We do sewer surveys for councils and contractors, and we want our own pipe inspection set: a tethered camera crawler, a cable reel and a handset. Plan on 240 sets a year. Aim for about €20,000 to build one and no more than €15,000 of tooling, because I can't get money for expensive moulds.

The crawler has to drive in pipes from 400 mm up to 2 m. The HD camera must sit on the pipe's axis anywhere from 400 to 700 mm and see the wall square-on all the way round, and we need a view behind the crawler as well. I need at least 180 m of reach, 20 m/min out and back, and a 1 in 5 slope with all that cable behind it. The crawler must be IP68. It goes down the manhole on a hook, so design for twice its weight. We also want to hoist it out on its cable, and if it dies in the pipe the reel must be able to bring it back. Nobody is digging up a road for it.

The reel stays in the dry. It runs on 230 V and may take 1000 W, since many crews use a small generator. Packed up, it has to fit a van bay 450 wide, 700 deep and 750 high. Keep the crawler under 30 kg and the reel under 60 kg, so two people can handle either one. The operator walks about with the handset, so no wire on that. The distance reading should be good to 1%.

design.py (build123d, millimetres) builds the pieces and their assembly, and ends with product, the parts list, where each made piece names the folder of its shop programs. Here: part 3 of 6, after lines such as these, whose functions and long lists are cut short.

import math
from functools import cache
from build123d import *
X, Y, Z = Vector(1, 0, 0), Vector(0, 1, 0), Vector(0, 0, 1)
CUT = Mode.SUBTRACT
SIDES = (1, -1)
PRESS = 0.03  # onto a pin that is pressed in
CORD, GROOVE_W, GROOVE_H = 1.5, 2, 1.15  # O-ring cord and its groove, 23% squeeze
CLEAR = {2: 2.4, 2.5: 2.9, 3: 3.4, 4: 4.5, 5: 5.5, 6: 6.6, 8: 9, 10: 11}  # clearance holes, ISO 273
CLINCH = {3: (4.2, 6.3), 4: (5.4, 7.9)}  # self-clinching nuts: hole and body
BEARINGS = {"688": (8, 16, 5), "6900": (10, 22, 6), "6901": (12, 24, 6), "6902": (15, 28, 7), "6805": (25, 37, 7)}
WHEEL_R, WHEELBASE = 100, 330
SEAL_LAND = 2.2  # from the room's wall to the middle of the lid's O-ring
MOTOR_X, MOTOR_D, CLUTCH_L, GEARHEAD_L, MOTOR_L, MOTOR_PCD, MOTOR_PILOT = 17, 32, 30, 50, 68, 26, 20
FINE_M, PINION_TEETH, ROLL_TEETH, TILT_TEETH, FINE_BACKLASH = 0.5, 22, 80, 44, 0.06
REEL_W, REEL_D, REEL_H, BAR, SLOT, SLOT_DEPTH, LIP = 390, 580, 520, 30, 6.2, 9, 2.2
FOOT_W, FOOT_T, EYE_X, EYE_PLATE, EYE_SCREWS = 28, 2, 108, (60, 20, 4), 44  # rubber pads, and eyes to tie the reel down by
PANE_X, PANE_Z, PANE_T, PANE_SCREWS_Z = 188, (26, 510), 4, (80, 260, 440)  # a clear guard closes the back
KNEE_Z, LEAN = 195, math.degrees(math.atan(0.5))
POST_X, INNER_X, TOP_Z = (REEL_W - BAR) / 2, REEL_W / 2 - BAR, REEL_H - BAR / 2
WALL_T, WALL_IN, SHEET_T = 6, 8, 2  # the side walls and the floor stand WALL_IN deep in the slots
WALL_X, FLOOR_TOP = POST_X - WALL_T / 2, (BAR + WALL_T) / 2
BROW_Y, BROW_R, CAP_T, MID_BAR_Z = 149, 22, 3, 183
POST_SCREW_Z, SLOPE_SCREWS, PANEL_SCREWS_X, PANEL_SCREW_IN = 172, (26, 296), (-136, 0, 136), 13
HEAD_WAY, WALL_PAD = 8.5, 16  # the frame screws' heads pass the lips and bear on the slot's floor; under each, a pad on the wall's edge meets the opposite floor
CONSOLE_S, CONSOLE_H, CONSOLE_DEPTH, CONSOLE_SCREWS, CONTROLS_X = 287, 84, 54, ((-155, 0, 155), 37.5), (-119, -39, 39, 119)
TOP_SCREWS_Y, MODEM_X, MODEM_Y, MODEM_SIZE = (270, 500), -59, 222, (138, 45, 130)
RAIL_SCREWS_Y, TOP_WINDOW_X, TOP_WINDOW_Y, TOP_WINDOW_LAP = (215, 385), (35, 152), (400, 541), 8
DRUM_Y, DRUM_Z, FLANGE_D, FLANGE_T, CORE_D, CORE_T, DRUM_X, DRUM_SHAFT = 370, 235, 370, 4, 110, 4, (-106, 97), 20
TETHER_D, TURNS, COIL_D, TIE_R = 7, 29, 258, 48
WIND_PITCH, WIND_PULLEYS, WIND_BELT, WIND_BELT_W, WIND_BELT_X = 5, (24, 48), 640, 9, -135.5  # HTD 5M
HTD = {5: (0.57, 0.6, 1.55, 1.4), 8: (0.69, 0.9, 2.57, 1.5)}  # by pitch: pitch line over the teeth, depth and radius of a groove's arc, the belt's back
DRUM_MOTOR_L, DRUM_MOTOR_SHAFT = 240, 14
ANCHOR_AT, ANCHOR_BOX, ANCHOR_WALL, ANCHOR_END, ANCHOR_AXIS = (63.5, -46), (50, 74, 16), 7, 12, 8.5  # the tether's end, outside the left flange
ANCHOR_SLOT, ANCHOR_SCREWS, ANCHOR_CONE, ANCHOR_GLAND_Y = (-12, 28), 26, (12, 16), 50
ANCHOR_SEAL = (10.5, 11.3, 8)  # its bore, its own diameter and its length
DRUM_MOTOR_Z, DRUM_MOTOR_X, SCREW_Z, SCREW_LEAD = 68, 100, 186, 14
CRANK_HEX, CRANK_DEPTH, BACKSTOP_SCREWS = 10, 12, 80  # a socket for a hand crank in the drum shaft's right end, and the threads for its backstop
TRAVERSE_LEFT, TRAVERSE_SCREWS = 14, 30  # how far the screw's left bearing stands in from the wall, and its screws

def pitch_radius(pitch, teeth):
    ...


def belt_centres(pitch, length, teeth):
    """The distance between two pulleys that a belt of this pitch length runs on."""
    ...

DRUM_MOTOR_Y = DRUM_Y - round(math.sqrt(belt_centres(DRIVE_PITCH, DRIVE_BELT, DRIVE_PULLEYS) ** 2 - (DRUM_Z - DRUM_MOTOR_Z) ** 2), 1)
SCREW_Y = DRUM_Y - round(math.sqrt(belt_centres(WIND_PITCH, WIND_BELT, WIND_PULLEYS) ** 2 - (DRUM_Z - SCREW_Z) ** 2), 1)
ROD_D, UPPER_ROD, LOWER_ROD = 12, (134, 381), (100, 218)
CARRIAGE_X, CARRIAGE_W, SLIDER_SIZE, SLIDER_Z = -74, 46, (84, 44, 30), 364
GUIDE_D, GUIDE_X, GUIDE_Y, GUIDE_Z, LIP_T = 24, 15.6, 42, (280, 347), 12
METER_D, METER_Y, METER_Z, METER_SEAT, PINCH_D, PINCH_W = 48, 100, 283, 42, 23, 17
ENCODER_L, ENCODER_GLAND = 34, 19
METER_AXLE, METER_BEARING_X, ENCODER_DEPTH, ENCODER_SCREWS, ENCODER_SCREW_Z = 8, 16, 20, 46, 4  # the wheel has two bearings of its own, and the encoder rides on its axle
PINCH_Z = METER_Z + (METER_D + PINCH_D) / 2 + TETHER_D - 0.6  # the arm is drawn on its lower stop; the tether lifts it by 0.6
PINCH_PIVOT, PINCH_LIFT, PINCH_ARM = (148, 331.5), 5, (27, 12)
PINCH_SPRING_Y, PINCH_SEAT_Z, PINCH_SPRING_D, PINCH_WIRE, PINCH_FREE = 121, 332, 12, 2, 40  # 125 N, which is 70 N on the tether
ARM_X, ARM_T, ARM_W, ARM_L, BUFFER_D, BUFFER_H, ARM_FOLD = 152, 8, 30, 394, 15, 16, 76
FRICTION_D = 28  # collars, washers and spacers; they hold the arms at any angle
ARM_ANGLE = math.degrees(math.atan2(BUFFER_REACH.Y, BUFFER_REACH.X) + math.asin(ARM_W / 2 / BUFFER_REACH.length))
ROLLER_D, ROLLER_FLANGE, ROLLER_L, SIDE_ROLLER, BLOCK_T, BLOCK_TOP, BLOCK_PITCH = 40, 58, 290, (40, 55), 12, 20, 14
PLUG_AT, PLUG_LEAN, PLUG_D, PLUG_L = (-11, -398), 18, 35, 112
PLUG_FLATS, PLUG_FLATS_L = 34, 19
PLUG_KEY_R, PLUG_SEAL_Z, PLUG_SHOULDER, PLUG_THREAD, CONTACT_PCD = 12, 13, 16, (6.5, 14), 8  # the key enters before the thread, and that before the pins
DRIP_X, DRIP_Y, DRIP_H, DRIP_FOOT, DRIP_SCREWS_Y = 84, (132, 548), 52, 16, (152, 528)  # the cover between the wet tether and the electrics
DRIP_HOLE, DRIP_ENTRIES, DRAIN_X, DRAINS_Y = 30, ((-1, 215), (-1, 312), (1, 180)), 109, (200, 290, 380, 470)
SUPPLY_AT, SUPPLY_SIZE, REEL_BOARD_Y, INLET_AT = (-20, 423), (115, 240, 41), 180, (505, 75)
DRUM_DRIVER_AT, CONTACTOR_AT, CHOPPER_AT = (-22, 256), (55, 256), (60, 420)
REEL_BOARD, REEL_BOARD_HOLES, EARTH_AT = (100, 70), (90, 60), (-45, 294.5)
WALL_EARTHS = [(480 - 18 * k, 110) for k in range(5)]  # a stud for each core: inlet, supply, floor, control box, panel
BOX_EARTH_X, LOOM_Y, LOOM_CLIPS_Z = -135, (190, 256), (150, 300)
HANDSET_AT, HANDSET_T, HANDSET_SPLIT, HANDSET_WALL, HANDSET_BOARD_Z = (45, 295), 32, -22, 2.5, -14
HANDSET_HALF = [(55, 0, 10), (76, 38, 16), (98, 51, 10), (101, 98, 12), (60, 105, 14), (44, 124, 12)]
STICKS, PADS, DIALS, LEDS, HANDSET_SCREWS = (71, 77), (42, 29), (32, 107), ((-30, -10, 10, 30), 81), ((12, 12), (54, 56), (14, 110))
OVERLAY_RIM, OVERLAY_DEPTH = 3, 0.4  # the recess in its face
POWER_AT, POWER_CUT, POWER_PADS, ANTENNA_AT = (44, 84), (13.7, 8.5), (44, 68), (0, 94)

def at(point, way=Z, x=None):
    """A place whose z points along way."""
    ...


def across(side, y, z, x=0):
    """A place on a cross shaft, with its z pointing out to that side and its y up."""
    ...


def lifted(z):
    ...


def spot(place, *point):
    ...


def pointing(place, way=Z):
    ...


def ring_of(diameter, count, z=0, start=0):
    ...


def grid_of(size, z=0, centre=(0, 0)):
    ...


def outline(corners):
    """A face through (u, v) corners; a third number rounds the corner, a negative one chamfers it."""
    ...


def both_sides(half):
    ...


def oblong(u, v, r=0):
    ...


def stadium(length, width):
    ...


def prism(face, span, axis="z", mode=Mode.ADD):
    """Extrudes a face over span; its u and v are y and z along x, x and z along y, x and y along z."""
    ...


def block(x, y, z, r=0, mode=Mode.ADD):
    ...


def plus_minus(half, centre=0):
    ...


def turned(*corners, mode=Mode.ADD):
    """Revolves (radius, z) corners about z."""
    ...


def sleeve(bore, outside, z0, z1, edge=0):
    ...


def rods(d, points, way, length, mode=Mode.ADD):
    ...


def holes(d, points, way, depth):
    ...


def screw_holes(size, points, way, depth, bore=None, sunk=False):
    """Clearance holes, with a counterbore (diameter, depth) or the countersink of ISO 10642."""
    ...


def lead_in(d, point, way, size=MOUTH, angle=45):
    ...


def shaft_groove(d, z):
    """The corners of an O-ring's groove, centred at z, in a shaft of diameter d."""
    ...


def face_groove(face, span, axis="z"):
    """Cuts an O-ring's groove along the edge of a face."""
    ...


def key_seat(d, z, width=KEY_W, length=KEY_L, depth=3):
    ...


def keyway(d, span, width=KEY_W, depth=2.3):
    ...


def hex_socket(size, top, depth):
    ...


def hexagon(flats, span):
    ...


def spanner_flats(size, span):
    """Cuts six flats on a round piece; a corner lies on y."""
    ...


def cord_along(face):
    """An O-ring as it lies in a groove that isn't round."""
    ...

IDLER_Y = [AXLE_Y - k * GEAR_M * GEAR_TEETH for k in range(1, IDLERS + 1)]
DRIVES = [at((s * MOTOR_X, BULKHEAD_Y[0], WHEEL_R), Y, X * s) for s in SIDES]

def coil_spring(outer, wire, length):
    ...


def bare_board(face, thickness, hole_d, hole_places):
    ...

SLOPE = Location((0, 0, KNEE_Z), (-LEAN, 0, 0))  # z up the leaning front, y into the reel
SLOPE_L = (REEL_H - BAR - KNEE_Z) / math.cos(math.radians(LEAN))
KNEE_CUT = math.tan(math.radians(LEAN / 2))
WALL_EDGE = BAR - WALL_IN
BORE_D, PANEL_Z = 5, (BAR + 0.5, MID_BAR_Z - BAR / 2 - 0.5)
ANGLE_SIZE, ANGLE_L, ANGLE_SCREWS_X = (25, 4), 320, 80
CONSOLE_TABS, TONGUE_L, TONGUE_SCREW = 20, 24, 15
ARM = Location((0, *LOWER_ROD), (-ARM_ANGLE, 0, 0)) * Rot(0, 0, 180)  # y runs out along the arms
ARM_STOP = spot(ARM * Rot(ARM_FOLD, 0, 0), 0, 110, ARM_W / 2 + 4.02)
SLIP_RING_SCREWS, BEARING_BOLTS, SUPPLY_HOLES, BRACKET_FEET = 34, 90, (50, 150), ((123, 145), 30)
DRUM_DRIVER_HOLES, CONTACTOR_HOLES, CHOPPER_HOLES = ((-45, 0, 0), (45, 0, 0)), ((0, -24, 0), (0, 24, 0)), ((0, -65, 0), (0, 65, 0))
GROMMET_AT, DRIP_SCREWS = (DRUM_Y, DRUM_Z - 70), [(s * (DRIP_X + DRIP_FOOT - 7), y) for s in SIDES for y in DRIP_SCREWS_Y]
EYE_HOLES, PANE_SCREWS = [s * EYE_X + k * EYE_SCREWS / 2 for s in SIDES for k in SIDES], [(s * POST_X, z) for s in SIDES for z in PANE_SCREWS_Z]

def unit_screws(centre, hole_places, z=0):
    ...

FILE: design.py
def profile_outline():
    """Profile 30 x 30 with four T-slots."""
    h, floor, lip = BAR / 2, BAR / 2 - SLOT_DEPTH, BAR / 2 - LIP
    side = [(h, -h + 1.2), (h, -SLOT / 2), (lip, -SLOT / 2), (lip, -7.5), (9.2, -7.5), (floor, -4.3), (floor, 4.3), (9.2, 7.5), (lip, 7.5), (lip, SLOT / 2), (h, SLOT / 2), (h, h - 1.2), (h - 0.35, h - 0.35)]
    return [p for c, s in ((1, 0), (0, 1), (-1, 0), (0, -1)) for p in [(u * c - v * s, u * s + v * c) for u, v in side]]


def brow_outline():
    h = BAR / 2
    return [(h, -h), (h, h), (-h, h, BROW_R), (-h, -h)], [(0, -11.5, 1), (11.5, -11.5, 1), (11.5, 8, 1), (0, 8, 1)]


def profile(length):
    prism(outline(profile_outline()), (0, length))
    holes(BORE_D, [(0, 0, 0)], Z, length)


def cross_holes(d, places, way):
    holes(d, [Vector(0, 0, z) - way * (BAR / 2) for z in places], way, BAR)


def frame_screw_holes(places, way):
    cross_holes(CLEAR[4], places, way)
    holes(HEAD_WAY, [Vector(0, 0, z) - way * (BAR / 2) for z in places], way, LIP + 1)


def slant(z, angle, above):
    """Saws the bar off through its axis at z; the cut rises by angle toward +y."""
    split(bisect_by=Plane((0, 0, z), z_dir=Z.rotate(Axis.X, angle)), keep=Keep.BOTTOM if above else Keep.TOP)


def cross_bar(tapped_ends=False, buffers=False, angle=False, eyes=False):
    length = 2 * INNER_X
    with BuildPart() as bar:
        profile(length)
        if tapped_ends:
            holes(6, [(0, 0, 0)], Z, 20)
            holes(6, [(0, 0, length)], -Z, 20)
        if angle:
            cross_holes(4, [INNER_X + s * ANGLE_SCREWS_X for s in SIDES], Y)
        if eyes:
            cross_holes(5, [INNER_X + x for x in EYE_HOLES], X)
        if buffers:
            holes(4, [(0, BAR / 2, INNER_X + s * (ARM_X + ARM_T / 2)) for s in SIDES], -Y, BAR / 2)
    return bar.part


@cache
def make_rear_cross_bar():
    return cross_bar()


@cache
def make_rear_sill():
    return cross_bar(eyes=True)


@cache
def make_sill_bar():
    return cross_bar(angle=True)


@cache
def make_middle_bar():
    return cross_bar(True, True, True)


@cache
def make_bottom_rail():
    with BuildPart() as rail:
        profile(REEL_D - 2 * BAR)
    return rail.part


@cache
def make_top_rail():
    with BuildPart() as rail:
        profile(REEL_D - 2 * BAR - BROW_Y)
        holes(6, [(0, 0, 0)], Z, 20)
        cross_holes(4, [y - BROW_Y - BAR for y in TOP_SCREWS_Y], X)
        frame_screw_holes([y - BROW_Y - BAR for y in RAIL_SCREWS_Y], Y)  # these screws tie it, and the brow bar, to the wall
    return rail.part


@cache
def make_rear_post():
    with BuildPart() as post:
        profile(REEL_H - 2 * BAR)
        cross_holes(4, [z - BAR for z in PANE_SCREWS_Z], Y)
    return post.part


FRONT_POST_L = KNEE_Z - BAR - KNEE_CUT * BAR / 2
SLOPE_ENDS = KNEE_CUT * BAR / 2, SLOPE_L + math.tan(math.radians(LEAN)) * BAR / 2


@cache
def make_front_post():
    with BuildPart() as post:
        profile(KNEE_Z)
        slant(FRONT_POST_L, -LEAN / 2, True)
        cross_holes(CLEAR[6], [MID_BAR_Z - BAR], X)
        frame_screw_holes([POST_SCREW_Z - BAR], Y)
    return post.part


@cache
def make_sloping_post():
    with BuildPart() as post:
        profile(SLOPE_L + BAR)
        slant(SLOPE_ENDS[0], LEAN / 2, False)
        slant(SLOPE_ENDS[1], LEAN, True)
        frame_screw_holes(SLOPE_SCREWS, Y)
        cross_holes(4, [CONSOLE_S + s * CONSOLE_TABS for s in SIDES], X)
    return post.part


@cache
def make_brow_bar():
    skin, hollow = brow_outline()
    with BuildPart() as bar:
        prism(outline(skin), plus_minus(REEL_W / 2 - CAP_T))
        prism(outline(hollow), plus_minus(REEL_W / 2), mode=CUT)
        screw_holes(6, [(-BAR / 2, 0, s * POST_X) for s in SIDES], X, BAR, (11, 6))
    return bar.part


@cache
def make_right_brow_cap():
    skin, hollow = brow_outline()
    with BuildPart() as cap:
        prism(outline(skin), plus_minus(CAP_T / 2))
        prism(Face(outline(hollow).outer_wire().offset_2d(PRESS)), (-CAP_T / 2 - 6, -CAP_T / 2))
    return cap.part


@cache
def make_left_brow_cap():
    with BuildPart() as cap:
        add(mirror(make_right_brow_cap(), Plane.XY, mode=Mode.PRIVATE))
    return cap.part


@cache
def make_corner_cube():
    """Its bars leave along +x, +y and +z; each has a tongue in both of its outer slots."""
    h, lip = BAR / 2, BAR / 2 - LIP
    with BuildPart() as cube:
        Box(BAR, BAR, BAR)
        chamfer(cube.edges(), 0.6)
        for along, out in ((a, -b) for a in (X, Y, Z) for b in (X, Y, Z) if a != b):
            extrude(Plane(along * h, x_dir=out, z_dir=along) * outline(both_sides([(6.5, 9.3), (6.5, lip), (2.9, lip), (2.9, h - 1)])).moved(Rot(0, 0, -90)), TONGUE_L, along)
            holes(5, [along * (h + TONGUE_SCREW) + out * h], -out, 7)
    return cube.part


POST_SCREW = at((0, SLOT_DEPTH, POST_SCREW_Z), -Y)
SLOPE_SCREW_PLACES = [SLOPE * at((0, SLOT_DEPTH, z), -Y) for z in SLOPE_SCREWS]
RAIL_SCREWS = [Pos(0, y, REEL_H - SLOT_DEPTH) for y in RAIL_SCREWS_Y]
FRAME_SCREWS = [POST_SCREW, *SLOPE_SCREW_PLACES, *RAIL_SCREWS]


def side_wall(left):
    """x along the reel, y up."""
    lean, rear, top = math.radians(LEAN), REEL_D - WALL_EDGE, REEL_H - WALL_EDGE
    edge = lambda z: (z - KNEE_Z) * math.tan(lean) + WALL_EDGE / math.cos(lean)
    knee, inset, under = KNEE_Z - WALL_EDGE * KNEE_CUT, BAR + 0.5, REEL_H - BAR - 0.5
    with BuildPart() as wall:
        prism(outline([
            (inset, WALL_EDGE), (REEL_D - inset, WALL_EDGE), (REEL_D - inset, inset), (rear, inset), (rear, under), (REEL_D - inset, under), (REEL_D - inset, top),
            (BROW_Y + inset, top), (BROW_Y + inset, under), (edge(under), under), (WALL_EDGE, knee), (WALL_EDGE, inset), (inset, inset),
        ]), (0, WALL_T))
        through = lambda d, *points: holes(d, [(*p, 0) for p in points], Z, WALL_T)
        through(CLEAR[6], UPPER_ROD, LOWER_ROD)
        through(CLEAR[10], *[(DRUM_Y + s * BEARING_BOLTS / 2, DRUM_Z) for s in SIDES])
        through(20 if left else 14, (SCREW_Y, SCREW_Z))
        through(6, (ARM_STOP.Y, ARM_STOP.Z))
        for place in FRAME_SCREWS:
            seat = spot(place, 0, 0, 2 * SLOT_DEPTH - BAR)
            mouth, way = Vector(seat.Y, seat.Z, WALL_T / 2), Vector(-pointing(place).Y, -pointing(place).Z)
            with Locations(at(mouth, way, Z)):
                Box(WALL_T, WALL_PAD, SLOT_DEPTH, align=(Align.CENTER, Align.CENTER, Align.MIN))
            holes(4, [mouth], way, 13)
        through(18 if left else 14.5, (DRUM_Y, DRUM_Z))  # left for the slip ring, right for the crank
        if not left:  # M6, for the crank's backstop
            through(6, *[(DRUM_Y, DRUM_Z + s * BACKSTOP_SCREWS / 2) for s in SIDES])
        if left:
            through(12, GROMMET_AT)
            through(4, *WALL_EARTHS, *[(SCREW_Y, SCREW_Z + s * TRAVERSE_SCREWS / 2) for s in SIDES])
            through(3, *[(DRUM_Y, DRUM_Z + s * SLIP_RING_SCREWS / 2) for s in SIDES], *[(INLET_AT[0] + s * 20, INLET_AT[1]) for s in SIDES])
            block(plus_minus(13.9, INLET_AT[0]), plus_minus(16.2, INLET_AT[1]), (0, WALL_T), 1.5, CUT)  # IEC 60320 C14
    return wall.part


@cache
def make_left_wall():
    return side_wall(True)


@cache
def make_right_wall():
    return side_wall(False)


@cache
def make_reel_floor():
    reach, inset = INNER_X + WALL_IN, BAR + 0.5
    half = [(INNER_X - 0.5, WALL_EDGE), (INNER_X - 0.5, inset), (reach, inset), (reach, REEL_D - inset), (INNER_X - 0.5, REEL_D - inset), (INNER_X - 0.5, REEL_D - WALL_EDGE)]
    with BuildPart() as floor:
        prism(outline(both_sides(half)), (0, WALL_T))
        screw_holes(4, grid_of(SUPPLY_HOLES, 0, SUPPLY_AT), Z, WALL_T)
        holes(3, grid_of(REEL_BOARD_HOLES, 0, (0, REEL_BOARD_Y)), Z, WALL_T)
        holes(4, unit_screws(DRUM_DRIVER_AT, DRUM_DRIVER_HOLES) + unit_screws(CONTACTOR_AT, CONTACTOR_HOLES) + unit_screws(CHOPPER_AT, CHOPPER_HOLES), Z, WALL_T)
        holes(4, [(*p, 0) for p in (EARTH_AT, *DRIP_SCREWS)], Z, WALL_T)
        for x, y in [(s * DRAIN_X, y) for s in SIDES for y in DRAINS_Y]:
            prism(stadium(60, 8).moved(Location((x, y), 90)), (0, WALL_T), mode=CUT)
        holes(6, [(x, DRUM_MOTOR_Y + s * BRACKET_FEET[1], 0) for x in BRACKET_FEET[0] for s in SIDES], Z, WALL_T)
    return floor.part


def bent(points, thickness, span, axis):
    """A sheet bent along its middle line, with an inside radius of one thickness."""
    with BuildSketch() as section:
        with BuildLine():
            FilletPolyline(*points, radius=1.5 * thickness)
        trace(line_width=thickness)
    for face in section.faces():
        prism(face, span, axis)


@cache
def make_drip_cover():
    """A hat with both ends bent down. Its cables leave through the sides, and dip before they rise."""
    t, (front, rear) = SHEET_T, DRIP_Y
    x, top, relief = DRIP_X - t / 2, DRIP_H - t / 2, 2.5 * t
    with BuildPart() as cover:
        bent(both_sides([(DRIP_X + DRIP_FOOT, t / 2), (x, t / 2), (x, top)]), t, (front + relief, rear - relief), "y")
        bent([(front + t / 2, 1), (front + t / 2, top), (rear - t / 2, top), (rear - t / 2, 1)], t, plus_minus(DRIP_X - relief), "x")
        for s, y in DRIP_ENTRIES:
            holes(DRIP_HOLE, [(s * DRIP_X, y, DRIP_H / 2)], -X * s, t)
        screw_holes(4, [(*p, 0) for p in DRIP_SCREWS], Z, t)
    return cover.part


@cache
def make_top_panel():
    x, z = INNER_X - SHEET_T / 2, REEL_H - SHEET_T / 2
    with BuildPart() as panel:
        bent([(-x, z - 24), (-x, z), (x, z), (x, z - 24)], SHEET_T, (BROW_Y + BAR + 0.5, REEL_D - BAR - 0.5), "y")
        screw_holes(4, [(-INNER_X, y, TOP_Z) for y in TOP_SCREWS_Y], X, 2 * INNER_X)
        screw_holes(4, [(MODEM_X + s * 55, MODEM_Y, REEL_H) for s in SIDES], -Z, SHEET_T)
        block(TOP_WINDOW_X, TOP_WINDOW_Y, (REEL_H - SHEET_T, REEL_H), 3, CUT)
    return panel.part


@cache
def make_top_window():
    (x0, x1), (y0, y1), lap = TOP_WINDOW_X, TOP_WINDOW_Y, TOP_WINDOW_LAP
    with BuildPart() as pane:
        block((x0 - lap, x1 + lap), (y0 - lap, y1 + lap), (-3, 0), 3)
    return pane.part


@cache
def make_foot():
    with BuildPart() as foot:
        block(plus_minus(FOOT_W / 2), plus_minus(FOOT_W / 2), (-FOOT_T, 0), 2)
    return foot.part


@cache
def make_pad_eye():
    length, width, thick = EYE_PLATE
    with BuildPart() as eye:
        with Locations(at((0, 0, 6), Y)):
            Torus(11, 3)
        block(plus_minus(length), plus_minus(width), (-width, 0), mode=CUT)
        prism(stadium(length, width), (0, thick))
        screw_holes(5, [(s * EYE_SCREWS / 2, 0, 0) for s in SIDES], Z, thick)
    return eye.part


@cache
def make_rear_pane():
    """Keeps hands and straps from the belts and the drum. Its holes leave it room to grow with the heat."""
    with BuildPart() as pane:
        block(plus_minus(PANE_X), PANE_Z, (0, PANE_T), 5)
        holes(CLEAR[5], [(*p, 0) for p in PANE_SCREWS], Z, PANE_T)
    return pane.part


PANEL_SCREWS = [(x, z) for x in PANEL_SCREWS_X for z in (BAR + PANEL_SCREW_IN, MID_BAR_Z - BAR / 2 - PANEL_SCREW_IN)]


@cache
def make_front_panel():
    with BuildPart() as panel:
        block(plus_minus(INNER_X - 0.5), PANEL_Z, (0, SHEET_T), 1)
        screw_holes(4, [(*p, 0) for p in PANEL_SCREWS], Z, SHEET_T)
    return panel.part


@cache
def make_panel_angle():
    leg, t = ANGLE_SIZE
    with BuildPart() as angle:
        prism(outline([(0, 0), (leg, 0), (leg, t), (t, t), (t, leg), (0, leg)]), plus_minus(ANGLE_L / 2), "x")
        holes(4, [(x, 0, PANEL_SCREW_IN) for x in PANEL_SCREWS_X], Y, t)
        screw_holes(4, [(s * ANGLE_SCREWS_X, BAR / 2 - SHEET_T, 0) for s in SIDES], Z, t)
    return angle.part


CONSOLE_HOLES = [(x, s * CONSOLE_SCREWS[1]) for x in CONSOLE_SCREWS[0] for s in SIDES]


@cache
def make_control_panel():
    x, t = INNER_X - SHEET_T / 2, SHEET_T
    with BuildPart() as panel:
        bent([(-x, -24), (-x, -t / 2), (x, -t / 2), (x, -24)], t, plus_minus(CONSOLE_H / 2), "y")
        screw_holes(4, [(-INNER_X, s * CONSOLE_TABS, -BAR / 2) for s in SIDES], X, 2 * INNER_X)
        screw_holes(3, [(*p, 0) for p in CONSOLE_HOLES], -Z, t)
        block(plus_minus(11, CONTROLS_X[0]), plus_minus(14.25, 6), (-t, 0), mode=CUT)
        holes(7.3, [(x, 6, 0) for x in CONTROLS_X[1:3]], -Z, t)
        holes(22.3, [(CONTROLS_X[3], 6, 0)], -Z, t)  # IEC 60947-5-1
    return panel.part


@cache
def make_control_box():
    t, half = SHEET_T, CONSOLE_H / 2
    half_hat = [(half, -1.5 * t), (29, -1.5 * t), (29, -CONSOLE_DEPTH)]
    with BuildPart() as box:
        bent(both_sides(half_hat), t, plus_minus(INNER_X - 5.5), "x")
        holes(CLINCH[3][0], [(*p, -t) for p in CONSOLE_HOLES], -Z, t)
        holes(CLINCH[4][0], [(BOX_EARTH_X, 0, -CONSOLE_DEPTH - t / 2)], Z, t)
    return box.part


@cache
def make_rocker_housing():
    with BuildPart() as housing:
        block(plus_minus(12.5), plus_minus(15.5), (0, 2.2), 1)
        block(plus_minus(10.9), plus_minus(14.15), (-17, 0))
        for s in SIDES:  # snaps, and push-on tabs
            prism(outline([(s * 14.1, -SHEET_T), (s * 14.7, -SHEET_T), (s * 14.1, -8)]), plus_minus(4), "x")
            block(plus_minus(3.15, s * 5.5), plus_minus(0.4), (-26, -17))
        block(plus_minus(9), plus_minus(11.5), (-3, 2.2), mode=CUT)
    return housing.part


@cache
def make_rocker():
    with BuildPart() as rocker:
        prism(outline([(-11.4, -3), (11.4, -3), (11.4, 6.5), (0, 3.8), (-11.4, 3)]), plus_minus(8.9), "x")
    return rocker.part


@cache
def make_panel_control():
    """A rotary switch or potentiometer with an M7 bush; z = 0 is the panel's back."""
    with BuildPart() as control:
        turned((0, -10), (8.25, -10), (8.25, 0), (3.5, 0), (3.5, 7), (3, 7), (3, 17, -0.4), (0, 17))
        block(plus_minus(7), (-15, -6), (-4, -2.5))
    return control.part


@cache
def make_control_nut():
    with BuildPart() as nut:
        hexagon(10, (0, 2.5))
        holes(7, [(0, 0, 0)], Z, 2.5)
    return nut.part


@cache
def make_knob(d, height, shaft):
    with BuildPart() as knob:
        turned((7, 0), (d / 2, 0), (d / 2, 3), (d / 2 - 2, 4), (d / 2 - 3, height, -1), (0, height), (0, height - 2), (shaft / 2, height - 2), (shaft / 2, 5.5), (7, 5.5))
        block(plus_minus(0.5), (2, d / 2), (height - 0.5, height), mode=CUT)
    return knob.part


@cache
def make_stop_body():
    with BuildPart() as body:
        turned((0, -20), (11, -20), (11, 0), (14.75, 0), (14.75, 11, -1.5), (0, 11))
        block(plus_minus(7), plus_minus(8), (-47, -20))
    return body.part


@cache
def make_stop_head():
    with BuildPart() as head:
        turned((0, 11), (9, 11), (9, 18), (15, 20), (15, 32, 4), (0, 33))
    return head.part


@cache
def make_mains_inlet():
    with BuildPart() as inlet:
        prism(outline(both_sides([(15.5, -18, 2), (25, -4, 2), (25, 4, 2), (15.5, 18, 2)])), (0, 3))
        block(plus_minus(13.7), plus_minus(16), (-24, 0), 2)
        prism(outline(both_sides([(12, -3), (12, 13, -4)])), (-13, 3), mode=CUT)
        rods(3, [(-7, 3, -13), (7, 3, -13), (0, 7, -13)], Z, 12)
        screw_holes(3, [(s * 20, 0, 0) for s in SIDES], Z, 3)
    return inlet.part


@cache
def make_power_supply():
    w, l, h = SUPPLY_SIZE
    with BuildPart() as supply:
        block(plus_minus(w / 2), (17 - l / 2, l / 2), (0, h), 1)
        block(plus_minus(45), (-l / 2, 17 - l / 2), (0, 22))  # terminals
        holes(4, grid_of(SUPPLY_HOLES), Z, 5)
    return supply.part


@cache
def make_tether_modem():
    with BuildPart() as modem:
        block(plus_minus(MODEM_SIZE[0] / 2), plus_minus(MODEM_SIZE[1] / 2), (-MODEM_SIZE[2], 0), 3)
        holes(4, [(s * 55, 0, 0) for s in SIDES], -Z, 8)
    return modem.part

@cache
def make_reel_board():
    return bare_board(oblong(plus_minus(REEL_BOARD[0] / 2), plus_minus(REEL_BOARD[1] / 2), 2), 1.6, 3.2, grid_of(REEL_BOARD_HOLES))


@cache
def make_ring_terminal():
    with BuildPart() as terminal:
        sleeve(4.3, 8, 0, 0.8)
        block((-2, 2), (3, 9), (0, 0.8))
        rods(4.6, [(0, 8, 2.3)], Y, 9)
    return terminal.part


@cache
def make_clinch_nut(d):
    hole, body = CLINCH[d]
    with BuildPart() as nut:
        turned((d / 2, -1.4), (hole / 2 + 0.01, -1.4), (hole / 2 + 0.01, 0), (body / 2, 0), (body / 2, d / 2), (d / 2, d / 2))
    return nut.part


@cache
def make_inlet_boot():
    with BuildPart() as boot:
        block(plus_minus(15.2), plus_minus(17.5), (-34, -WALL_T), 3)
        block(plus_minus(12.9), plus_minus(15.1), (-32.5, -WALL_T), 2, CUT)  # the inlet stretches it by 6%
        holes(11, [(0, 1.5, -34)], Z, 1.5)
    return boot.part


@cache
def make_cable_clip():
    half = (LOOM_Y[1] - LOOM_Y[0]) / 2
    with BuildPart() as clip:
        block(plus_minus(half + 8), plus_minus(7), (0, 1.5))
        block(plus_minus(half + 1.5), plus_minus(7), (0, 14))
        block(plus_minus(half), plus_minus(7), (1.5, 12.5), mode=CUT)
    return clip.part


@cache
def make_grommet(hole, bore, flange, panel):
    with BuildPart() as grommet:
        turned((bore / 2, -2), (flange / 2, -2, -0.6), (flange / 2, 0), (hole / 2, 0), (hole / 2, panel), (flange / 2, panel), (flange / 2, panel + 2, -0.6), (bore / 2, panel + 2))
    return grommet.part


# ==== drum and level wind ====

TIES, DRUM_HUB, DRUM_KEY = ring_of(2 * TIE_R, 4, 0, 45), (116, 6, 40, 25), (111, 56)
HUB_FACES = DRUM_X[0] - FLANGE_T, DRUM_X[1] + FLANGE_T
SHAFT_END, SHAFT_BORE, LEAD_OUT_X, LEAD_OUT_D, DOG_NOTCH = WALL_X - 2, (10, 60), -122, 6, (5, 6)
ANCHOR = at((*ANCHOR_AT, HUB_FACES[0]), -Z, X)  # on the drum; the tether runs along its y
ANCHOR_BOLTS = [(s * ANCHOR_SCREWS / 2, ANCHOR_END / 2) for s in SIDES]
ANCHOR_LID_SCREWS = grid_of((ANCHOR_BOX[0] - 8, ANCHOR_BOX[1] - 8), ANCHOR_BOX[2], (0, ANCHOR_BOX[1] / 2))
ANCHOR_GLAND = (-ANCHOR_BOX[0] / 2, ANCHOR_GLAND_Y, ANCHOR_AXIS)
CARRIAGE = Pos(CARRIAGE_X, 0, 0)
SLIDER_SCREWS = [(s * 12, UPPER_ROD[0] + s * 13) for s in SIDES]
PINCH_REACH = Vector(0, METER_Y, PINCH_Z) - Vector(0, *PINCH_PIVOT)


@cache
def make_drum_shaft():
    with BuildPart() as shaft:
        sleeve(0, DRUM_SHAFT, -SHAFT_END, SHAFT_END)
        holes(SHAFT_BORE[0], [(0, 0, -SHAFT_END)], Z, SHAFT_BORE[1])
        holes(LEAD_OUT_D, [(0, 0, LEAD_OUT_X)], -Y, DRUM_SHAFT)
        key_seat(DRUM_SHAFT, -SHAFT_END, DOG_NOTCH[0], 2 * DOG_NOTCH[1], 6)  # for the pin that drives the slip ring
        key_seat(DRUM_SHAFT, DRUM_KEY[0], 6, DRUM_KEY[1], 3.5)
        holes(CRANK_HEX + 0.2, [(0, 0, SHAFT_END)], -Z, CRANK_DEPTH + 4)
        hex_socket(CRANK_HEX + 0.1, SHAFT_END, CRANK_DEPTH)
    return shaft.part


@cache
def make_drum_hub():
    d, t, boss, length = DRUM_HUB
    with BuildPart() as hub:
        turned((10.02, t - length, -0.5), (boss / 2 - 0.1, t - length, -0.8), (boss / 2 - 0.1, 0), (d / 2, 0), (d / 2, t, -0.8), (10.02, t, -0.5))
        keyway(DRUM_SHAFT, (t - length, t), 6, 2.8)
        screw_holes(6, TIES, Z, t)
    return hub.part


def drum_flange(anchor):
    with BuildPart() as flange:
        sleeve(DRUM_HUB[2], FLANGE_D, 0, FLANGE_T)
        screw_holes(6, TIES, Z, FLANGE_T)
        if anchor:  # the first turn runs out through a slot along its own way
            start, end = ANCHOR_SLOT
            prism(stadium(end - start, TETHER_D + 1).moved(Location((ANCHOR_AT[0], (start + end) / 2), 90)), (0, FLANGE_T), mode=CUT)
            screw_holes(5, [(ANCHOR_AT[0] + x, ANCHOR_AT[1] - y, FLANGE_T) for x, y in ANCHOR_BOLTS], -Z, FLANGE_T, sunk=True)
    return flange.part


@cache
def make_drum_flange():
    return drum_flange(False)


@cache
def make_anchor_flange():
    return drum_flange(True)


@cache
def make_drum_core():
    with BuildPart() as core:
        sleeve(CORE_D - 2 * CORE_T, CORE_D, *DRUM_X)
    return core.part


def anchor_room(grow=0):
    """The tether's cone bears on the straight part of its front wall."""
    w, l, _ = ANCHOR_BOX
    return oblong(plus_minus(w / 2 - ANCHOR_WALL + grow), (ANCHOR_END - grow, l - ANCHOR_WALL + grow), 6.5 + grow)


def anchor_plan():
    return oblong(plus_minus(ANCHOR_BOX[0] / 2), (0, ANCHOR_BOX[1]), 3)


@cache
def make_anchor_box():
    """Takes the tether's whole pull by its aramid; behind the cone, the slack cores meet the slip ring's lead on a terminal."""
    high = ANCHOR_BOX[2]
    with BuildPart() as box:
        prism(anchor_plan(), (0, high))
        prism(anchor_room(), (SHEET_T, high), mode=CUT)
        face_groove(anchor_room(SEAL_LAND), (high - GROOVE_H, high))
        holes(ANCHOR_SEAL[0], [(0, 0, ANCHOR_AXIS)], Y, ANCHOR_SEAL[2])
        holes(TETHER_D + 0.5, [(0, 0, ANCHOR_AXIS)], Y, ANCHOR_END)
        holes(10, [ANCHOR_GLAND], X, ANCHOR_WALL)
        holes(5, [(*p, 0) for p in ANCHOR_BOLTS], Z, 11)
        holes(3, ANCHOR_LID_SCREWS, -Z, 8.5)
    return box.part


@cache
def make_anchor_lid():
    with BuildPart() as lid:
        prism(anchor_plan(), (0, SHEET_T))
        screw_holes(3, [(x, y, SHEET_T) for x, y, _ in ANCHOR_LID_SCREWS], -Z, SHEET_T, sunk=True)
    return lid.part


@cache
def make_anchor_lid_seal():
    return cord_along(anchor_room(SEAL_LAND))


@cache
def make_tether_coil():
    r = COIL_D / 2
    with BuildSketch() as section:
        add(oblong((CORE_D / 2, r - TETHER_D / 2), (DRUM_X[0], DRUM_X[1])))
        with Locations(*[(r - TETHER_D / 2 - 0.6, DRUM_X[0] + (k + 0.5) * TETHER_D) for k in range(TURNS)]):
            Circle(TETHER_D / 2 - 0.02)
    with BuildPart() as coil:
        revolve(Plane.XZ * section.face(), Axis.Z)
    return coil.part


@cache
def make_bearing_housing():
    """UCFL 204."""
    with BuildSketch() as plan:
        add(outline([(58, -6, 9), (58, 6, 9), (0, 33, 28), (-58, 6, 9), (-58, -6, 9), (0, -33, 28)]))
    with BuildPart() as housing:
        prism(plan.face(), (0, 12))
        sleeve(0, 58, 0, 25.5, 1)
        holes(28.5, [(0, 0, 0)], Z, 25.5)
        holes(12, [(s * BEARING_BOLTS / 2, 0, 0) for s in SIDES], Z, 12)
    return housing.part


@cache
def make_bearing_insert():
    with BuildPart() as insert:
        sleeve(DRUM_SHAFT, 28.2, 2.3, 33.3, 0.4)
        holes(6, [(0, 0, 29.2)], Y, 15)
    return insert.part


@cache
def make_pulley(pitch, teeth, belt, bore, hub, key=0, lead=0):
    """The belt's middle is at z = 0, the hub points to -z and has a set screw along y, and opposite it the hole for a lead."""
    line, depth, groove, _ = HTD[pitch]
    r, half = pitch_radius(pitch, teeth) - line, belt / 2 + 1
    face = half + 1.5
    with BuildSketch() as toothed:
        Circle(r)
        with PolarLocations(r - depth, teeth):
            Circle(groove, mode=CUT)
    with BuildPart() as pulley:
        prism(toothed.face(), plus_minus(half))
        sleeve(0, 2 * r + 5, half, face)
        sleeve(0, 2 * r + 5, -face, -half)
        sleeve(0, hub[0], -face - hub[1], -face)
        if r > 60:  # a large pulley is turned out to a web
            for s in SIDES:
                turned((hub[0] / 2, s * 4, 3), (r - 10, s * 4, 3), (r - 10, s * face), (hub[0] / 2, s * face), mode=CUT)
        holes(bore, [(0, 0, -40)], Z, 80)
        holes(5, [(0, 0, -face - hub[1] / 2)], Y, hub[0])
        if key:
            keyway(bore, plus_minus(40), key, key / 2 - 0.2)
        if lead:
            holes(lead, [(0, 0, -face - hub[1] / 2)], -Y, hub[0])
    return pulley.part


@cache
def make_belt(pitch, length, teeth, width):
    """Round the first pulley at the origin and the second on +x; its teeth are left off."""
    reach, (r1, r2), (line, *_, back) = belt_centres(pitch, length, teeth), [pitch_radius(pitch, n) for n in teeth], HTD[pitch]
    lean = math.asin((r1 - r2) / reach)

    def loop(grow):
        a, b = ((x + (r + grow) * math.sin(lean), (r + grow) * math.cos(lean)) for x, r in ((0, r1), (reach, r2)))
        low = lambda p: (p[0], -p[1])
        return Wire([Edge.make_line(a, b), Edge.make_three_point_arc(b, (reach + r2 + grow, 0), low(b)), Edge.make_line(low(b), low(a)), Edge.make_three_point_arc(low(a), (-r1 - grow, 0), a)])

    with BuildPart() as belt:
        prism(Face(loop(back), [loop(-line)]), plus_minus(width / 2))
    return belt.part


@cache
def make_motor_bracket():
    t, high = 4, DRUM_MOTOR_Z - FLOOR_TOP
    with BuildPart() as bracket:
        bent([(t / 2, high + 36), (t / 2, t / 2), (BRACKET_FEET[0][1] - DRUM_MOTOR_X + 12, t / 2)], t, plus_minus(42), "y")
        holes(32.2, [(0, 0, high)], X, t)
        screw_holes(5, [(0, y, high + z) for y, z, _ in ring_of(50, 4, 0, 45)], X, t, sunk=False)
        for x in BRACKET_FEET[0]:  # slots, to tension the belt
            for s in SIDES:
                prism(stadium(12, CLEAR[6]).moved(Location((x - DRUM_MOTOR_X, s * BRACKET_FEET[1]), 90)), (0, t), mode=CUT)
    return bracket.part


@cache
def make_drum_motor():
    with BuildPart() as motor:
        tail, bore = -DRUM_MOTOR_L, DRUM_MOTOR_SHAFT / 2 + 0.05
        turned((0, tail), (27, tail, -2), (27, tail + 35), (30, tail + 35), (30, -76), (29, -76), (29, -74), (30, -74), (30, 0, -0.6), (16, 0), (16, 3), (bore, 3), (bore, -15), (0, -15))
        holes(5, ring_of(50, 4, 0, 45), -Z, 11)
        rods(8, [(0, 0, tail + 20)], Y, 75)  # the lever that frees its brake
    return motor.part


@cache
def make_drum_motor_shaft():
    with BuildPart() as shaft:
        sleeve(0, DRUM_MOTOR_SHAFT, -14.9, 40, 0.6)
        block((DRUM_MOTOR_SHAFT / 2 - 3, DRUM_MOTOR_SHAFT / 2 + 2), plus_minus(2.49), (9, 37))  # its key, DIN 6885 5 x 5
    return shaft.part


@cache
def make_drum_slip_ring():
    with BuildPart() as stator:
        prism(stadium(SLIP_RING_SCREWS + 9, 26).moved(Rot(0, 0, 90)), (0, 2.5))
        sleeve(0, 26, 0, 11, 0.6)
        holes(12.6, [(0, 0, 0)], Z, 9)
        screw_holes(3, [(0, s * SLIP_RING_SCREWS / 2, 0) for s in SIDES], Z, 2.5)
    return stator.part


@cache
def make_drum_slip_ring_rotor():
    """Its nose floats in the shaft's bore with 2 mm all round, and its pin stands loose in the shaft's notch: no offset or run-out reaches its bearings."""
    end = SHAFT_END - WALL_X - WALL_T
    with BuildPart() as rotor:
        turned((0, end - 10), (3, end - 10, -0.5), (3, end + 1.5), (6.25, end + 1.5, -0.4), (6.25, 8.9), (0, 8.9))
        rods(3, [(0, 0, end - 2.5)], -X, 8.2)
    return rotor.part


def tapped_rod(half):
    with BuildPart() as rod:
        sleeve(0, ROD_D, -half, half)
        for s in SIDES:
            holes(6, [(0, 0, s * half)], -Z * s, 20)
    return rod.part


@cache
def make_guide_rod():
    return tapped_rod(WALL_X)


@cache
def make_roller_axle():
    return tapped_rod(ARM_X)


@cache
def make_traverse_screw():
    end, left, start = WALL_X - 1.1, TRAVERSE_LEFT + 0.1 - WALL_X, WIND_BELT_X + 7.5
    rings = [c for k in range(18) for z in [start + 8 + k * SCREW_LEAD] for c in ((10, z), (8, z), (8, z + 4), (10, z + 4))]
    with BuildPart() as screw:
        turned((0, left - 8), (5.98, left - 8, -0.6), (5.98, left), (8, left), (8, start), (10, start), *rings, (10, 130), (8, 130), (8, end), (5.98, end), (5.98, end + 7, -0.6), (0, end + 7))
    return screw.part


@cache
def make_traverse_bearing():
    """Goes in from outside; with it drawn, the wind belt passes between the screw's end and the wall."""
    reach = WALL_T + TRAVERSE_LEFT
    with BuildPart() as bearing:
        turned((0, 4), (20, 4, -0.6), (20, 0), (9.9, 0), (9.9, -reach, -0.6), (6.05, -reach, -0.4), (6.05, 10 - reach), (0, 10 - reach))
        screw_holes(4, ring_of(TRAVERSE_SCREWS, 2, 0, 90), Z, 4)
    return bearing.part


@cache
def make_flanged_bush(bore, outside, flange, length):
    with BuildPart() as bush:
        turned((bore / 2, -1), (flange / 2, -1), (flange / 2, 0), (outside / 2, 0), (outside / 2, length, -0.3), (bore / 2, length))
    return bush.part


@cache
def make_carriage():
    half, (z0, z1), nose = CARRIAGE_W / 2, GUIDE_Z, GUIDE_Y - 14
    with BuildPart() as carriage:
        prism(outline([
            (nose, z0 - LIP_T), (64, z0 - LIP_T, 5.5), (72, 248, 10), (SCREW_Y - 19, 236, 8), (SCREW_Y - 19, SCREW_Z - 19, 4), (SCREW_Y + 19, SCREW_Z - 19, 4), (SCREW_Y + 19, SCREW_Z + 22, 10),
            (156, 240, 10), (156, SLIDER_Z), (112, SLIDER_Z), (nose, z1 + LIP_T), (nose, z1), (64, z1, 5.5), (64, z0, 5.5), (nose, z0),
        ]), plus_minus(half), "x")
        prism(oblong(plus_minus(14), (222, z1 - 1), 10.5), (60, 170), "y", CUT)
        holes(30, [(-half, SCREW_Y, SCREW_Z)], X, 2 * half)
        holes(5, [(0, SCREW_Y, SCREW_Z - 19)], Z, 6)
        holes(13, [(-half, METER_Y, METER_Z)], X, 2 * half)
        for s in SIDES:
            holes(BEARINGS["688"][1], [(s * half, METER_Y, METER_Z)], -X * s, half - METER_BEARING_X)
            lead_in(BEARINGS["688"][1], (s * half, METER_Y, METER_Z), -X * s, 0.5)
        holes(3, [(half, METER_Y + s * ENCODER_SCREWS / 2, METER_Z) for s in SIDES], -X, 9)
        holes(5.98, [(-half, *PINCH_PIVOT)], X, 2 * half)
        holes(10.3, [Vector(-half, *PINCH_PIVOT) + PINCH_REACH.rotate(Axis.X, -PINCH_LIFT / 2)], X, 2 * half)  # the roller's pin meets its edges
        holes(PINCH_SPRING_D + 0.5, [(0, PINCH_SPRING_Y, SLIDER_Z)], -Z, SLIDER_Z - PINCH_SEAT_Z)
        holes(5.98, [(s * GUIDE_X, GUIDE_Y, z0 - LIP_T) for s in SIDES], Z, z1 - z0 + 3 * LIP_T)
        holes(5, [(*p, SLIDER_Z) for p in SLIDER_SCREWS], -Z, 12)
    return carriage.part


@cache
def make_slider():
    w, d, h = SLIDER_SIZE
    with BuildPart() as slider:
        block(plus_minus(w / 2), plus_minus(d / 2, UPPER_ROD[0]), (SLIDER_Z, SLIDER_Z + h), -1)
        holes(14, [(-w / 2, *UPPER_ROD)], X, w)
        holes(5, [(0, UPPER_ROD[0] - d / 2, UPPER_ROD[1])], Y, d / 2)
        screw_holes(5, [(*p, SLIDER_Z + h) for p in SLIDER_SCREWS], -Z, h, (9, 8))
    return slider.part


@cache
def make_guide_roller():
    with BuildPart() as roller:
        sleeve(6.1, GUIDE_D, 0, GUIDE_Z[1] - GUIDE_Z[0] - 0.6, 0.8)
    return roller.part


@cache
def make_pinch_roller():
    with BuildPart() as roller:
        sleeve(6.1, PINCH_D, *plus_minus(PINCH_W / 2), 0.8)
    return roller.part


@cache
def make_pinch_arm():
    """Its spring presses the tether onto the measuring wheel harder than the tether's pull can lift it off."""
    (w, h), middle = PINCH_ARM, Vector(0, *PINCH_PIVOT) + PINCH_REACH / 2
    with BuildPart() as arm:
        prism(stadium(PINCH_REACH.length + h, h).moved(Location((middle.Y, middle.Z), math.degrees(math.atan(PINCH_REACH.Z / PINCH_REACH.Y)))), plus_minus(w / 2), "x")
        block(plus_minus(PINCH_W / 2 + 0.3), plus_minus(PINCH_D / 2 + 1, METER_Y), plus_minus(h, PINCH_Z), mode=CUT)
        holes(6.1, [(-w / 2, *PINCH_PIVOT)], X, w)
        holes(5.98, [(-w / 2, METER_Y, PINCH_Z)], X, w)
        holes(PINCH_SPRING_D + 0.5, [(0, PINCH_SPRING_Y, PINCH_SEAT_Z)], Z, h)
    return arm.part


@cache
def make_pinch_spring():
    return coil_spring(PINCH_SPRING_D, PINCH_WIRE, SLIDER_Z - PINCH_SEAT_Z)


@cache
def make_measuring_wheel():
    r = METER_SEAT / 2
    with BuildPart() as wheel:
        turned((METER_AXLE / 2, -8), (r, -8, -0.6), (r, 6), (r + 1.5, 6), (r + 1.5, 7.5), (9, 7.5), (9, 13.5, -0.5), (METER_AXLE / 2, 13.5))
        holes(4, [(0, 0, 10.5)], Y, 9)
    return wheel.part


@cache
def make_meter_axle():
    """Its head and the encoder's collar hold the two bearings against their steps."""
    r, half, head = (METER_AXLE - 0.02) / 2, CARRIAGE_W / 2, -METER_BEARING_X - BEARINGS["688"][2]
    with BuildPart() as axle:
        turned((0, -half), (5.3, -half, -0.4), (5.3, head), (r, head), (r, half + ENCODER_DEPTH, -0.5), (0, half + ENCODER_DEPTH))
    return axle.part


@cache
def make_encoder():
    """Hangs on the axle; a spring plate only keeps it from turning."""
    with BuildPart() as encoder:
        turned((6.1, 7), (19, 7, -1), (19, ENCODER_L, -1), (0, ENCODER_L), (0, ENCODER_DEPTH + 3), (6.1, ENCODER_DEPTH + 3))
        for s in SIDES:
            prism(outline([(s * u, v) for u, v in ((16, 7), (16, 0), (27, 0), (27, 0.5), (16.5, 0.5), (16.5, 7))]), plus_minus(5), "y")
        screw_holes(3, [(s * ENCODER_SCREWS / 2, 0, 0) for s in SIDES], Z, 0.5)
        rods(15, [(0, 15, ENCODER_GLAND)], Y, 4.5)
        holes(10, [(0, 19.5, ENCODER_GLAND)], -Y, 7)
    return encoder.part


@cache
def make_encoder_shaft():
    nose, bore = METER_BEARING_X + BEARINGS["688"][2] - CARRIAGE_W / 2, METER_AXLE / 2
    with BuildPart() as shaft:
        turned((bore, nose), (5.3, nose), (5.3, 1.5), (9, 1.5, -0.3), (9, 6.5, -0.3), (6, 6.5), (6, ENCODER_DEPTH + 2), (bore, ENCODER_DEPTH + 2))
        holes(3, [(0, 0, ENCODER_SCREW_Z)], Y, 9)
    return shaft.part


# ==== roller arms and plug ====

ROLLER_AT = spot(ARM, 0, ARM_L, 0)


@cache
def make_roller_arm():
    with BuildPart() as arm:
        prism(stadium(ARM_L + ARM_W, ARM_W).moved(Pos(ARM_L / 2, 0)), plus_minus(ARM_T / 2))
        holes(ROD_D + 0.1, [(0, 0, -ARM_T / 2)], Z, ARM_T)
        screw_holes(6, [(ARM_L, 0, -ARM_T / 2)], Z, ARM_T)
        holes(5, [(ARM_L - BLOCK_PITCH, 0, -ARM_T / 2)], Z, ARM_T)
    return arm.part


@cache
def make_roller_block():
    second = Vector(BLOCK_PITCH, 0).rotate(Axis.Z, -ARM_ANGLE)
    with BuildPart() as post:
        prism(outline([(-12, -14, 6), (22, -14, 6), (22, 6, 3), (8, BLOCK_TOP), (-12, BLOCK_TOP)]), plus_minus(BLOCK_T / 2), "x")
        screw_holes(6, [(-BLOCK_T / 2, 0, 0)], X, BLOCK_T)
        screw_holes(5, [(-BLOCK_T / 2, second.X, second.Y)], X, BLOCK_T)
        holes(6, [(0, -2, BLOCK_TOP)], -Z, 14)
    return post.part


@cache
def make_front_roller():
    end, r = ROLLER_L / 2, ROLLER_FLANGE / 2
    half = [(ROLLER_D / 2, end - 27), (r, end - 16), (r, end, -2), (11, end), (11, ARM_X - 0.5), (7, ARM_X - 0.5)]
    with BuildPart() as roller:
        turned(*half, *[(c[0], -c[1], *c[2:]) for c in half[::-1]])
    return roller.part


@cache
def make_side_roller():
    d, h = SIDE_ROLLER
    with BuildPart() as roller:
        turned((4.05, 0), (11, 0), (d / 2, 5, 3), (d / 2, h - 5.4, 3), (11, h - 0.4), (4.05, h - 0.4))
    return roller.part


@cache
def make_arm_spacer():
    with BuildPart() as spacer:
        sleeve(ROD_D + 0.1, FRICTION_D, 0, WALL_X - ARM_X - ARM_T, 0.4)
    return spacer.part


@cache
def make_shaft_collar():
    with BuildPart() as collar:
        sleeve(ROD_D + 0.02, FRICTION_D, -12, 0, 0.5)
        holes(6, [(0, 0, -6)], Y, FRICTION_D / 2)
    return collar.part


@cache
def make_buffer():
    with BuildPart() as buffer:
        turned((0, -12), (2, -12), (2, 0), (BUFFER_D / 2, 0), (BUFFER_D / 2, BUFFER_H), (0, BUFFER_H))
    return buffer.part


@cache
def make_plug_core():
    with BuildPart() as core:
        turned(
            (8, 2), (9.98, 2, -0.6), *shaft_groove(19.96, PLUG_SEAL_Z), (9.98, PLUG_SHOULDER), (14, PLUG_SHOULDER), (14, 22), (11.5, 22), (11.5, 25.5), (9.8, 25.5), (9.8, 28), (11, 28), (11, 40, -1),
            (5, 40, -0.6), (5, 12), (8, 12),
        )
        holes(1.98, [(0, PLUG_KEY_R, PLUG_SHOULDER)], Z, 4.8)
    return core.part


@cache
def make_plug_insert():
    """The live half of the connector: its sockets lie 3 deep in holes that no finger enters, IP2X."""
    with BuildPart() as insert:
        sleeve(0, 15.95, 2, 12, 0.4)
        holes(1.8, ring_of(CONTACT_PCD, 6, 2), Z, 8)
    return insert.part


@cache
def make_plug_nut():
    r, collar, (start, end) = PLUG_D / 2 + 1, PLUG_FLATS / 2 - 0.5, PLUG_THREAD
    with BuildPart() as nut:
        turned(
            (15.2, 0), (r, 0, -1), (r, PLUG_FLATS_L), (collar, PLUG_FLATS_L), (collar, 25, -0.8), (11.6, 25), (11.6, 22.1), (15.2, 22.1),
            (15.2, end), (15, end), (15, start), (15.2, start),
        )
        spanner_flats(PLUG_FLATS, (0, PLUG_FLATS_L))
    return nut.part


@cache
def make_plug_shell():
    r = PLUG_D / 2 - 0.5
    with BuildPart() as shell:
        turned((11, 25.5), (r, 25.5, -0.8), (r, 72), (10, 83), (10, PLUG_L, -3), (6.1, PLUG_L), (6.1, 62), (9, 62), (9, 44), (11.2, 44), (11.2, 40), (11, 40))
        for s in SIDES:
            block(sorted((s * 8.5, s * 11)), (-10, 10), (87, 103), mode=CUT)  # for a spanner
    return shell.part


# ==== handset ====

HANDSET = at((*HANDSET_AT, REEL_H), -Y, X)
HANDSET_POSTS = [(s * x, y) for x, y in HANDSET_SCREWS for s in SIDES]
HANDSET_TOP, CELL_HOLE_Y = HANDSET_HALF[-1][1], 20
pair = lambda p: [(s * p[0], p[1]) for s in SIDES]


def handset_face(inset=0):
    face = outline(both_sides(HANDSET_HALF))
    return Face(face.outer_wire().offset_2d(-inset)) if inset else face


@cache
def make_handset_front():
    with BuildPart() as shell:
        prism(handset_face(), (HANDSET_SPLIT, 0))
        fillet(shell.edges().group_by(Axis.Z)[-1], 2.2)
        prism(handset_face(HANDSET_WALL), (HANDSET_SPLIT, -HANDSET_WALL), mode=CUT)
        prism(handset_face(OVERLAY_RIM), (-OVERLAY_DEPTH, 0), mode=CUT)
        rods(8, [(*p, HANDSET_BOARD_Z + 1.6) for p in HANDSET_POSTS], Z, -HANDSET_BOARD_Z - 1.6 - HANDSET_WALL)
        holes(2.3, [(*p, HANDSET_BOARD_Z + 1.6) for p in HANDSET_POSTS], Z, 10)
        for d, places in ((32.6, pair(STICKS)), (33.6, pair(PADS)), (7, pair(DIALS)), (4.4, [(x, LEDS[1]) for x in LEDS[0]])):
            holes(d, [(*p, 0) for p in places], -Z, HANDSET_WALL)
        holes(3.5, [(70, 32, -18)], X, 8)  # for the strap
        prism(oblong((-6.5, 6.5), plus_minus(3.6, HANDSET_BOARD_Z + 3.2), 2), (HANDSET_TOP - HANDSET_WALL, HANDSET_TOP), "y", CUT)  # for a USB-C plug
    return shell.part


@cache
def make_handset_back():
    floor = HANDSET_WALL - HANDSET_T
    with BuildPart() as shell:
        prism(handset_face(), (-HANDSET_T, HANDSET_SPLIT))
        fillet(shell.edges().group_by(Axis.Z)[0], 2.2)
        prism(handset_face(HANDSET_WALL + 0.3), (HANDSET_SPLIT, HANDSET_SPLIT + 2))
        prism(handset_face(HANDSET_WALL + 1.8), (floor, HANDSET_SPLIT + 2), mode=CUT)
        rods(9, [(*p, floor) for p in HANDSET_POSTS], Z, HANDSET_BOARD_Z - floor)
        screw_holes(3, [(*p, -HANDSET_T) for p in HANDSET_POSTS], Z, HANDSET_T, (6.2, HANDSET_T + HANDSET_BOARD_Z - 3))
        for grow, z in ((0, -HANDSET_T), (2, 1.8 - HANDSET_T)):  # the switch snaps into a thinner patch
            block(*[plus_minus(size / 2 + grow, middle) for size, middle in zip(POWER_CUT, POWER_AT)], (z, floor), mode=CUT)
    return shell.part


@cache
def make_small_rocker_housing():
    with BuildPart() as housing:
        block(plus_minus(7.5), plus_minus(5.25), (0, 1.5), 1)
        block(plus_minus(6.7), plus_minus(4.1), (-10.5, 0))
        for s in SIDES:  # snaps, and solder tabs
            prism(outline([(s * 6.6, -1.8), (s * 7.3, -1.8), (s * 6.6, -7)]), plus_minus(2), "y")
            block(plus_minus(0.4, s * 2.5), plus_minus(1.4), (-15, -10.5))
        block(plus_minus(5.6), plus_minus(3.4), (-2.5, 1.5), mode=CUT)
    return housing.part


@cache
def make_small_rocker():
    with BuildPart() as rocker:
        prism(outline([(-5.5, -2.5), (5.5, -2.5), (5.5, 3.7), (0, 2), (-5.5, 1.7)]), plus_minus(3.3), "y")
    return rocker.part


@cache
def make_antenna():
    with BuildPart() as antenna:
        block(plus_minus(17.5), plus_minus(3.5), (-0.4, 0), 1)
    return antenna.part


@cache
def make_handset_board():
    return bare_board(handset_face(HANDSET_WALL + 1.5), 1.6, 3.2, [(*p, 0) for p in HANDSET_POSTS] + [(0, CELL_HOLE_Y, 0)])


@cache
def make_joystick():
    with BuildPart() as stick:
        block(plus_minus(9), plus_minus(9), (0, 8))
        turned((0, 8), (16, 8), (16, 14), (12, 18), (5, 21), (3.5, 30), (8, 33), (8, 38, 2), (0, 38))
    return stick.part


@cache
def make_four_way_pad():
    with BuildPart() as pad:
        block(plus_minus(8), plus_minus(8), (0, 8))
        sleeve(0, 33, 8, 15.5, 0.8)
        rods(3, [(0, 0, 15.5), *ring_of(22, 4, 15.5)], Z, 0.5)
    return pad.part


@cache
def make_dial():
    with BuildPart() as dial:
        block(plus_minus(5), plus_minus(5.5), (0, 7))
        sleeve(0, 6, 7, 24, 0.4)
    return dial.part


@cache
def make_indicator():
    with BuildPart() as lamp:
        turned((0, 0), (2, 0), (2, 13.5, 1.5), (0, 13.5))
    return lamp.part


@cache
def make_cell():
    with BuildPart() as cell:
        block(plus_minus(30), plus_minus(25), (0, 8), 2)
    return cell.part


@cache
def make_tapping_screw():
    with BuildPart() as screw:
        turned((0, -13), (1.45, -13, -0.6), (1.45, 0), (2.8, 0), (2.8, 2.2, -0.8), (0, 2.2))
    return screw.part


# ==== places of the copies ====


def along(axis, point, lift=0):
    return at(point, axis, Y) * lifted(lift)


def meshed(centres, teeth, way):
    """A camera pinion in mesh with a gear at the origin."""
    return Rot(0, 0, way) * Pos(centres, 0, 0) * Rot(0, 0, way * teeth / PINION_TEETH + 180 + 180 / PINION_TEETH)


def toward(side, x, start, end):
    """A place on a cross pin at start, with its x toward end."""
    return at((side * x, *start), X * side, Vector(0, *end) - Vector(0, *start))


FLIP, BOARD_T = Rot(180, 0, 0), 1.6
IDLER_PLACES = [across(s, y, WHEEL_R) for s in SIDES for y in IDLER_Y]
GEARHEADS = [drive * lifted(-CLUTCH_L) for drive in DRIVES]
MOTORS = [at(spot(gearhead), Y, -X) for gearhead in GEARHEADS]
DOG_HUBS = [drive * Rot(0, 0, -90) for drive in DRIVES]  # their set screws point outward
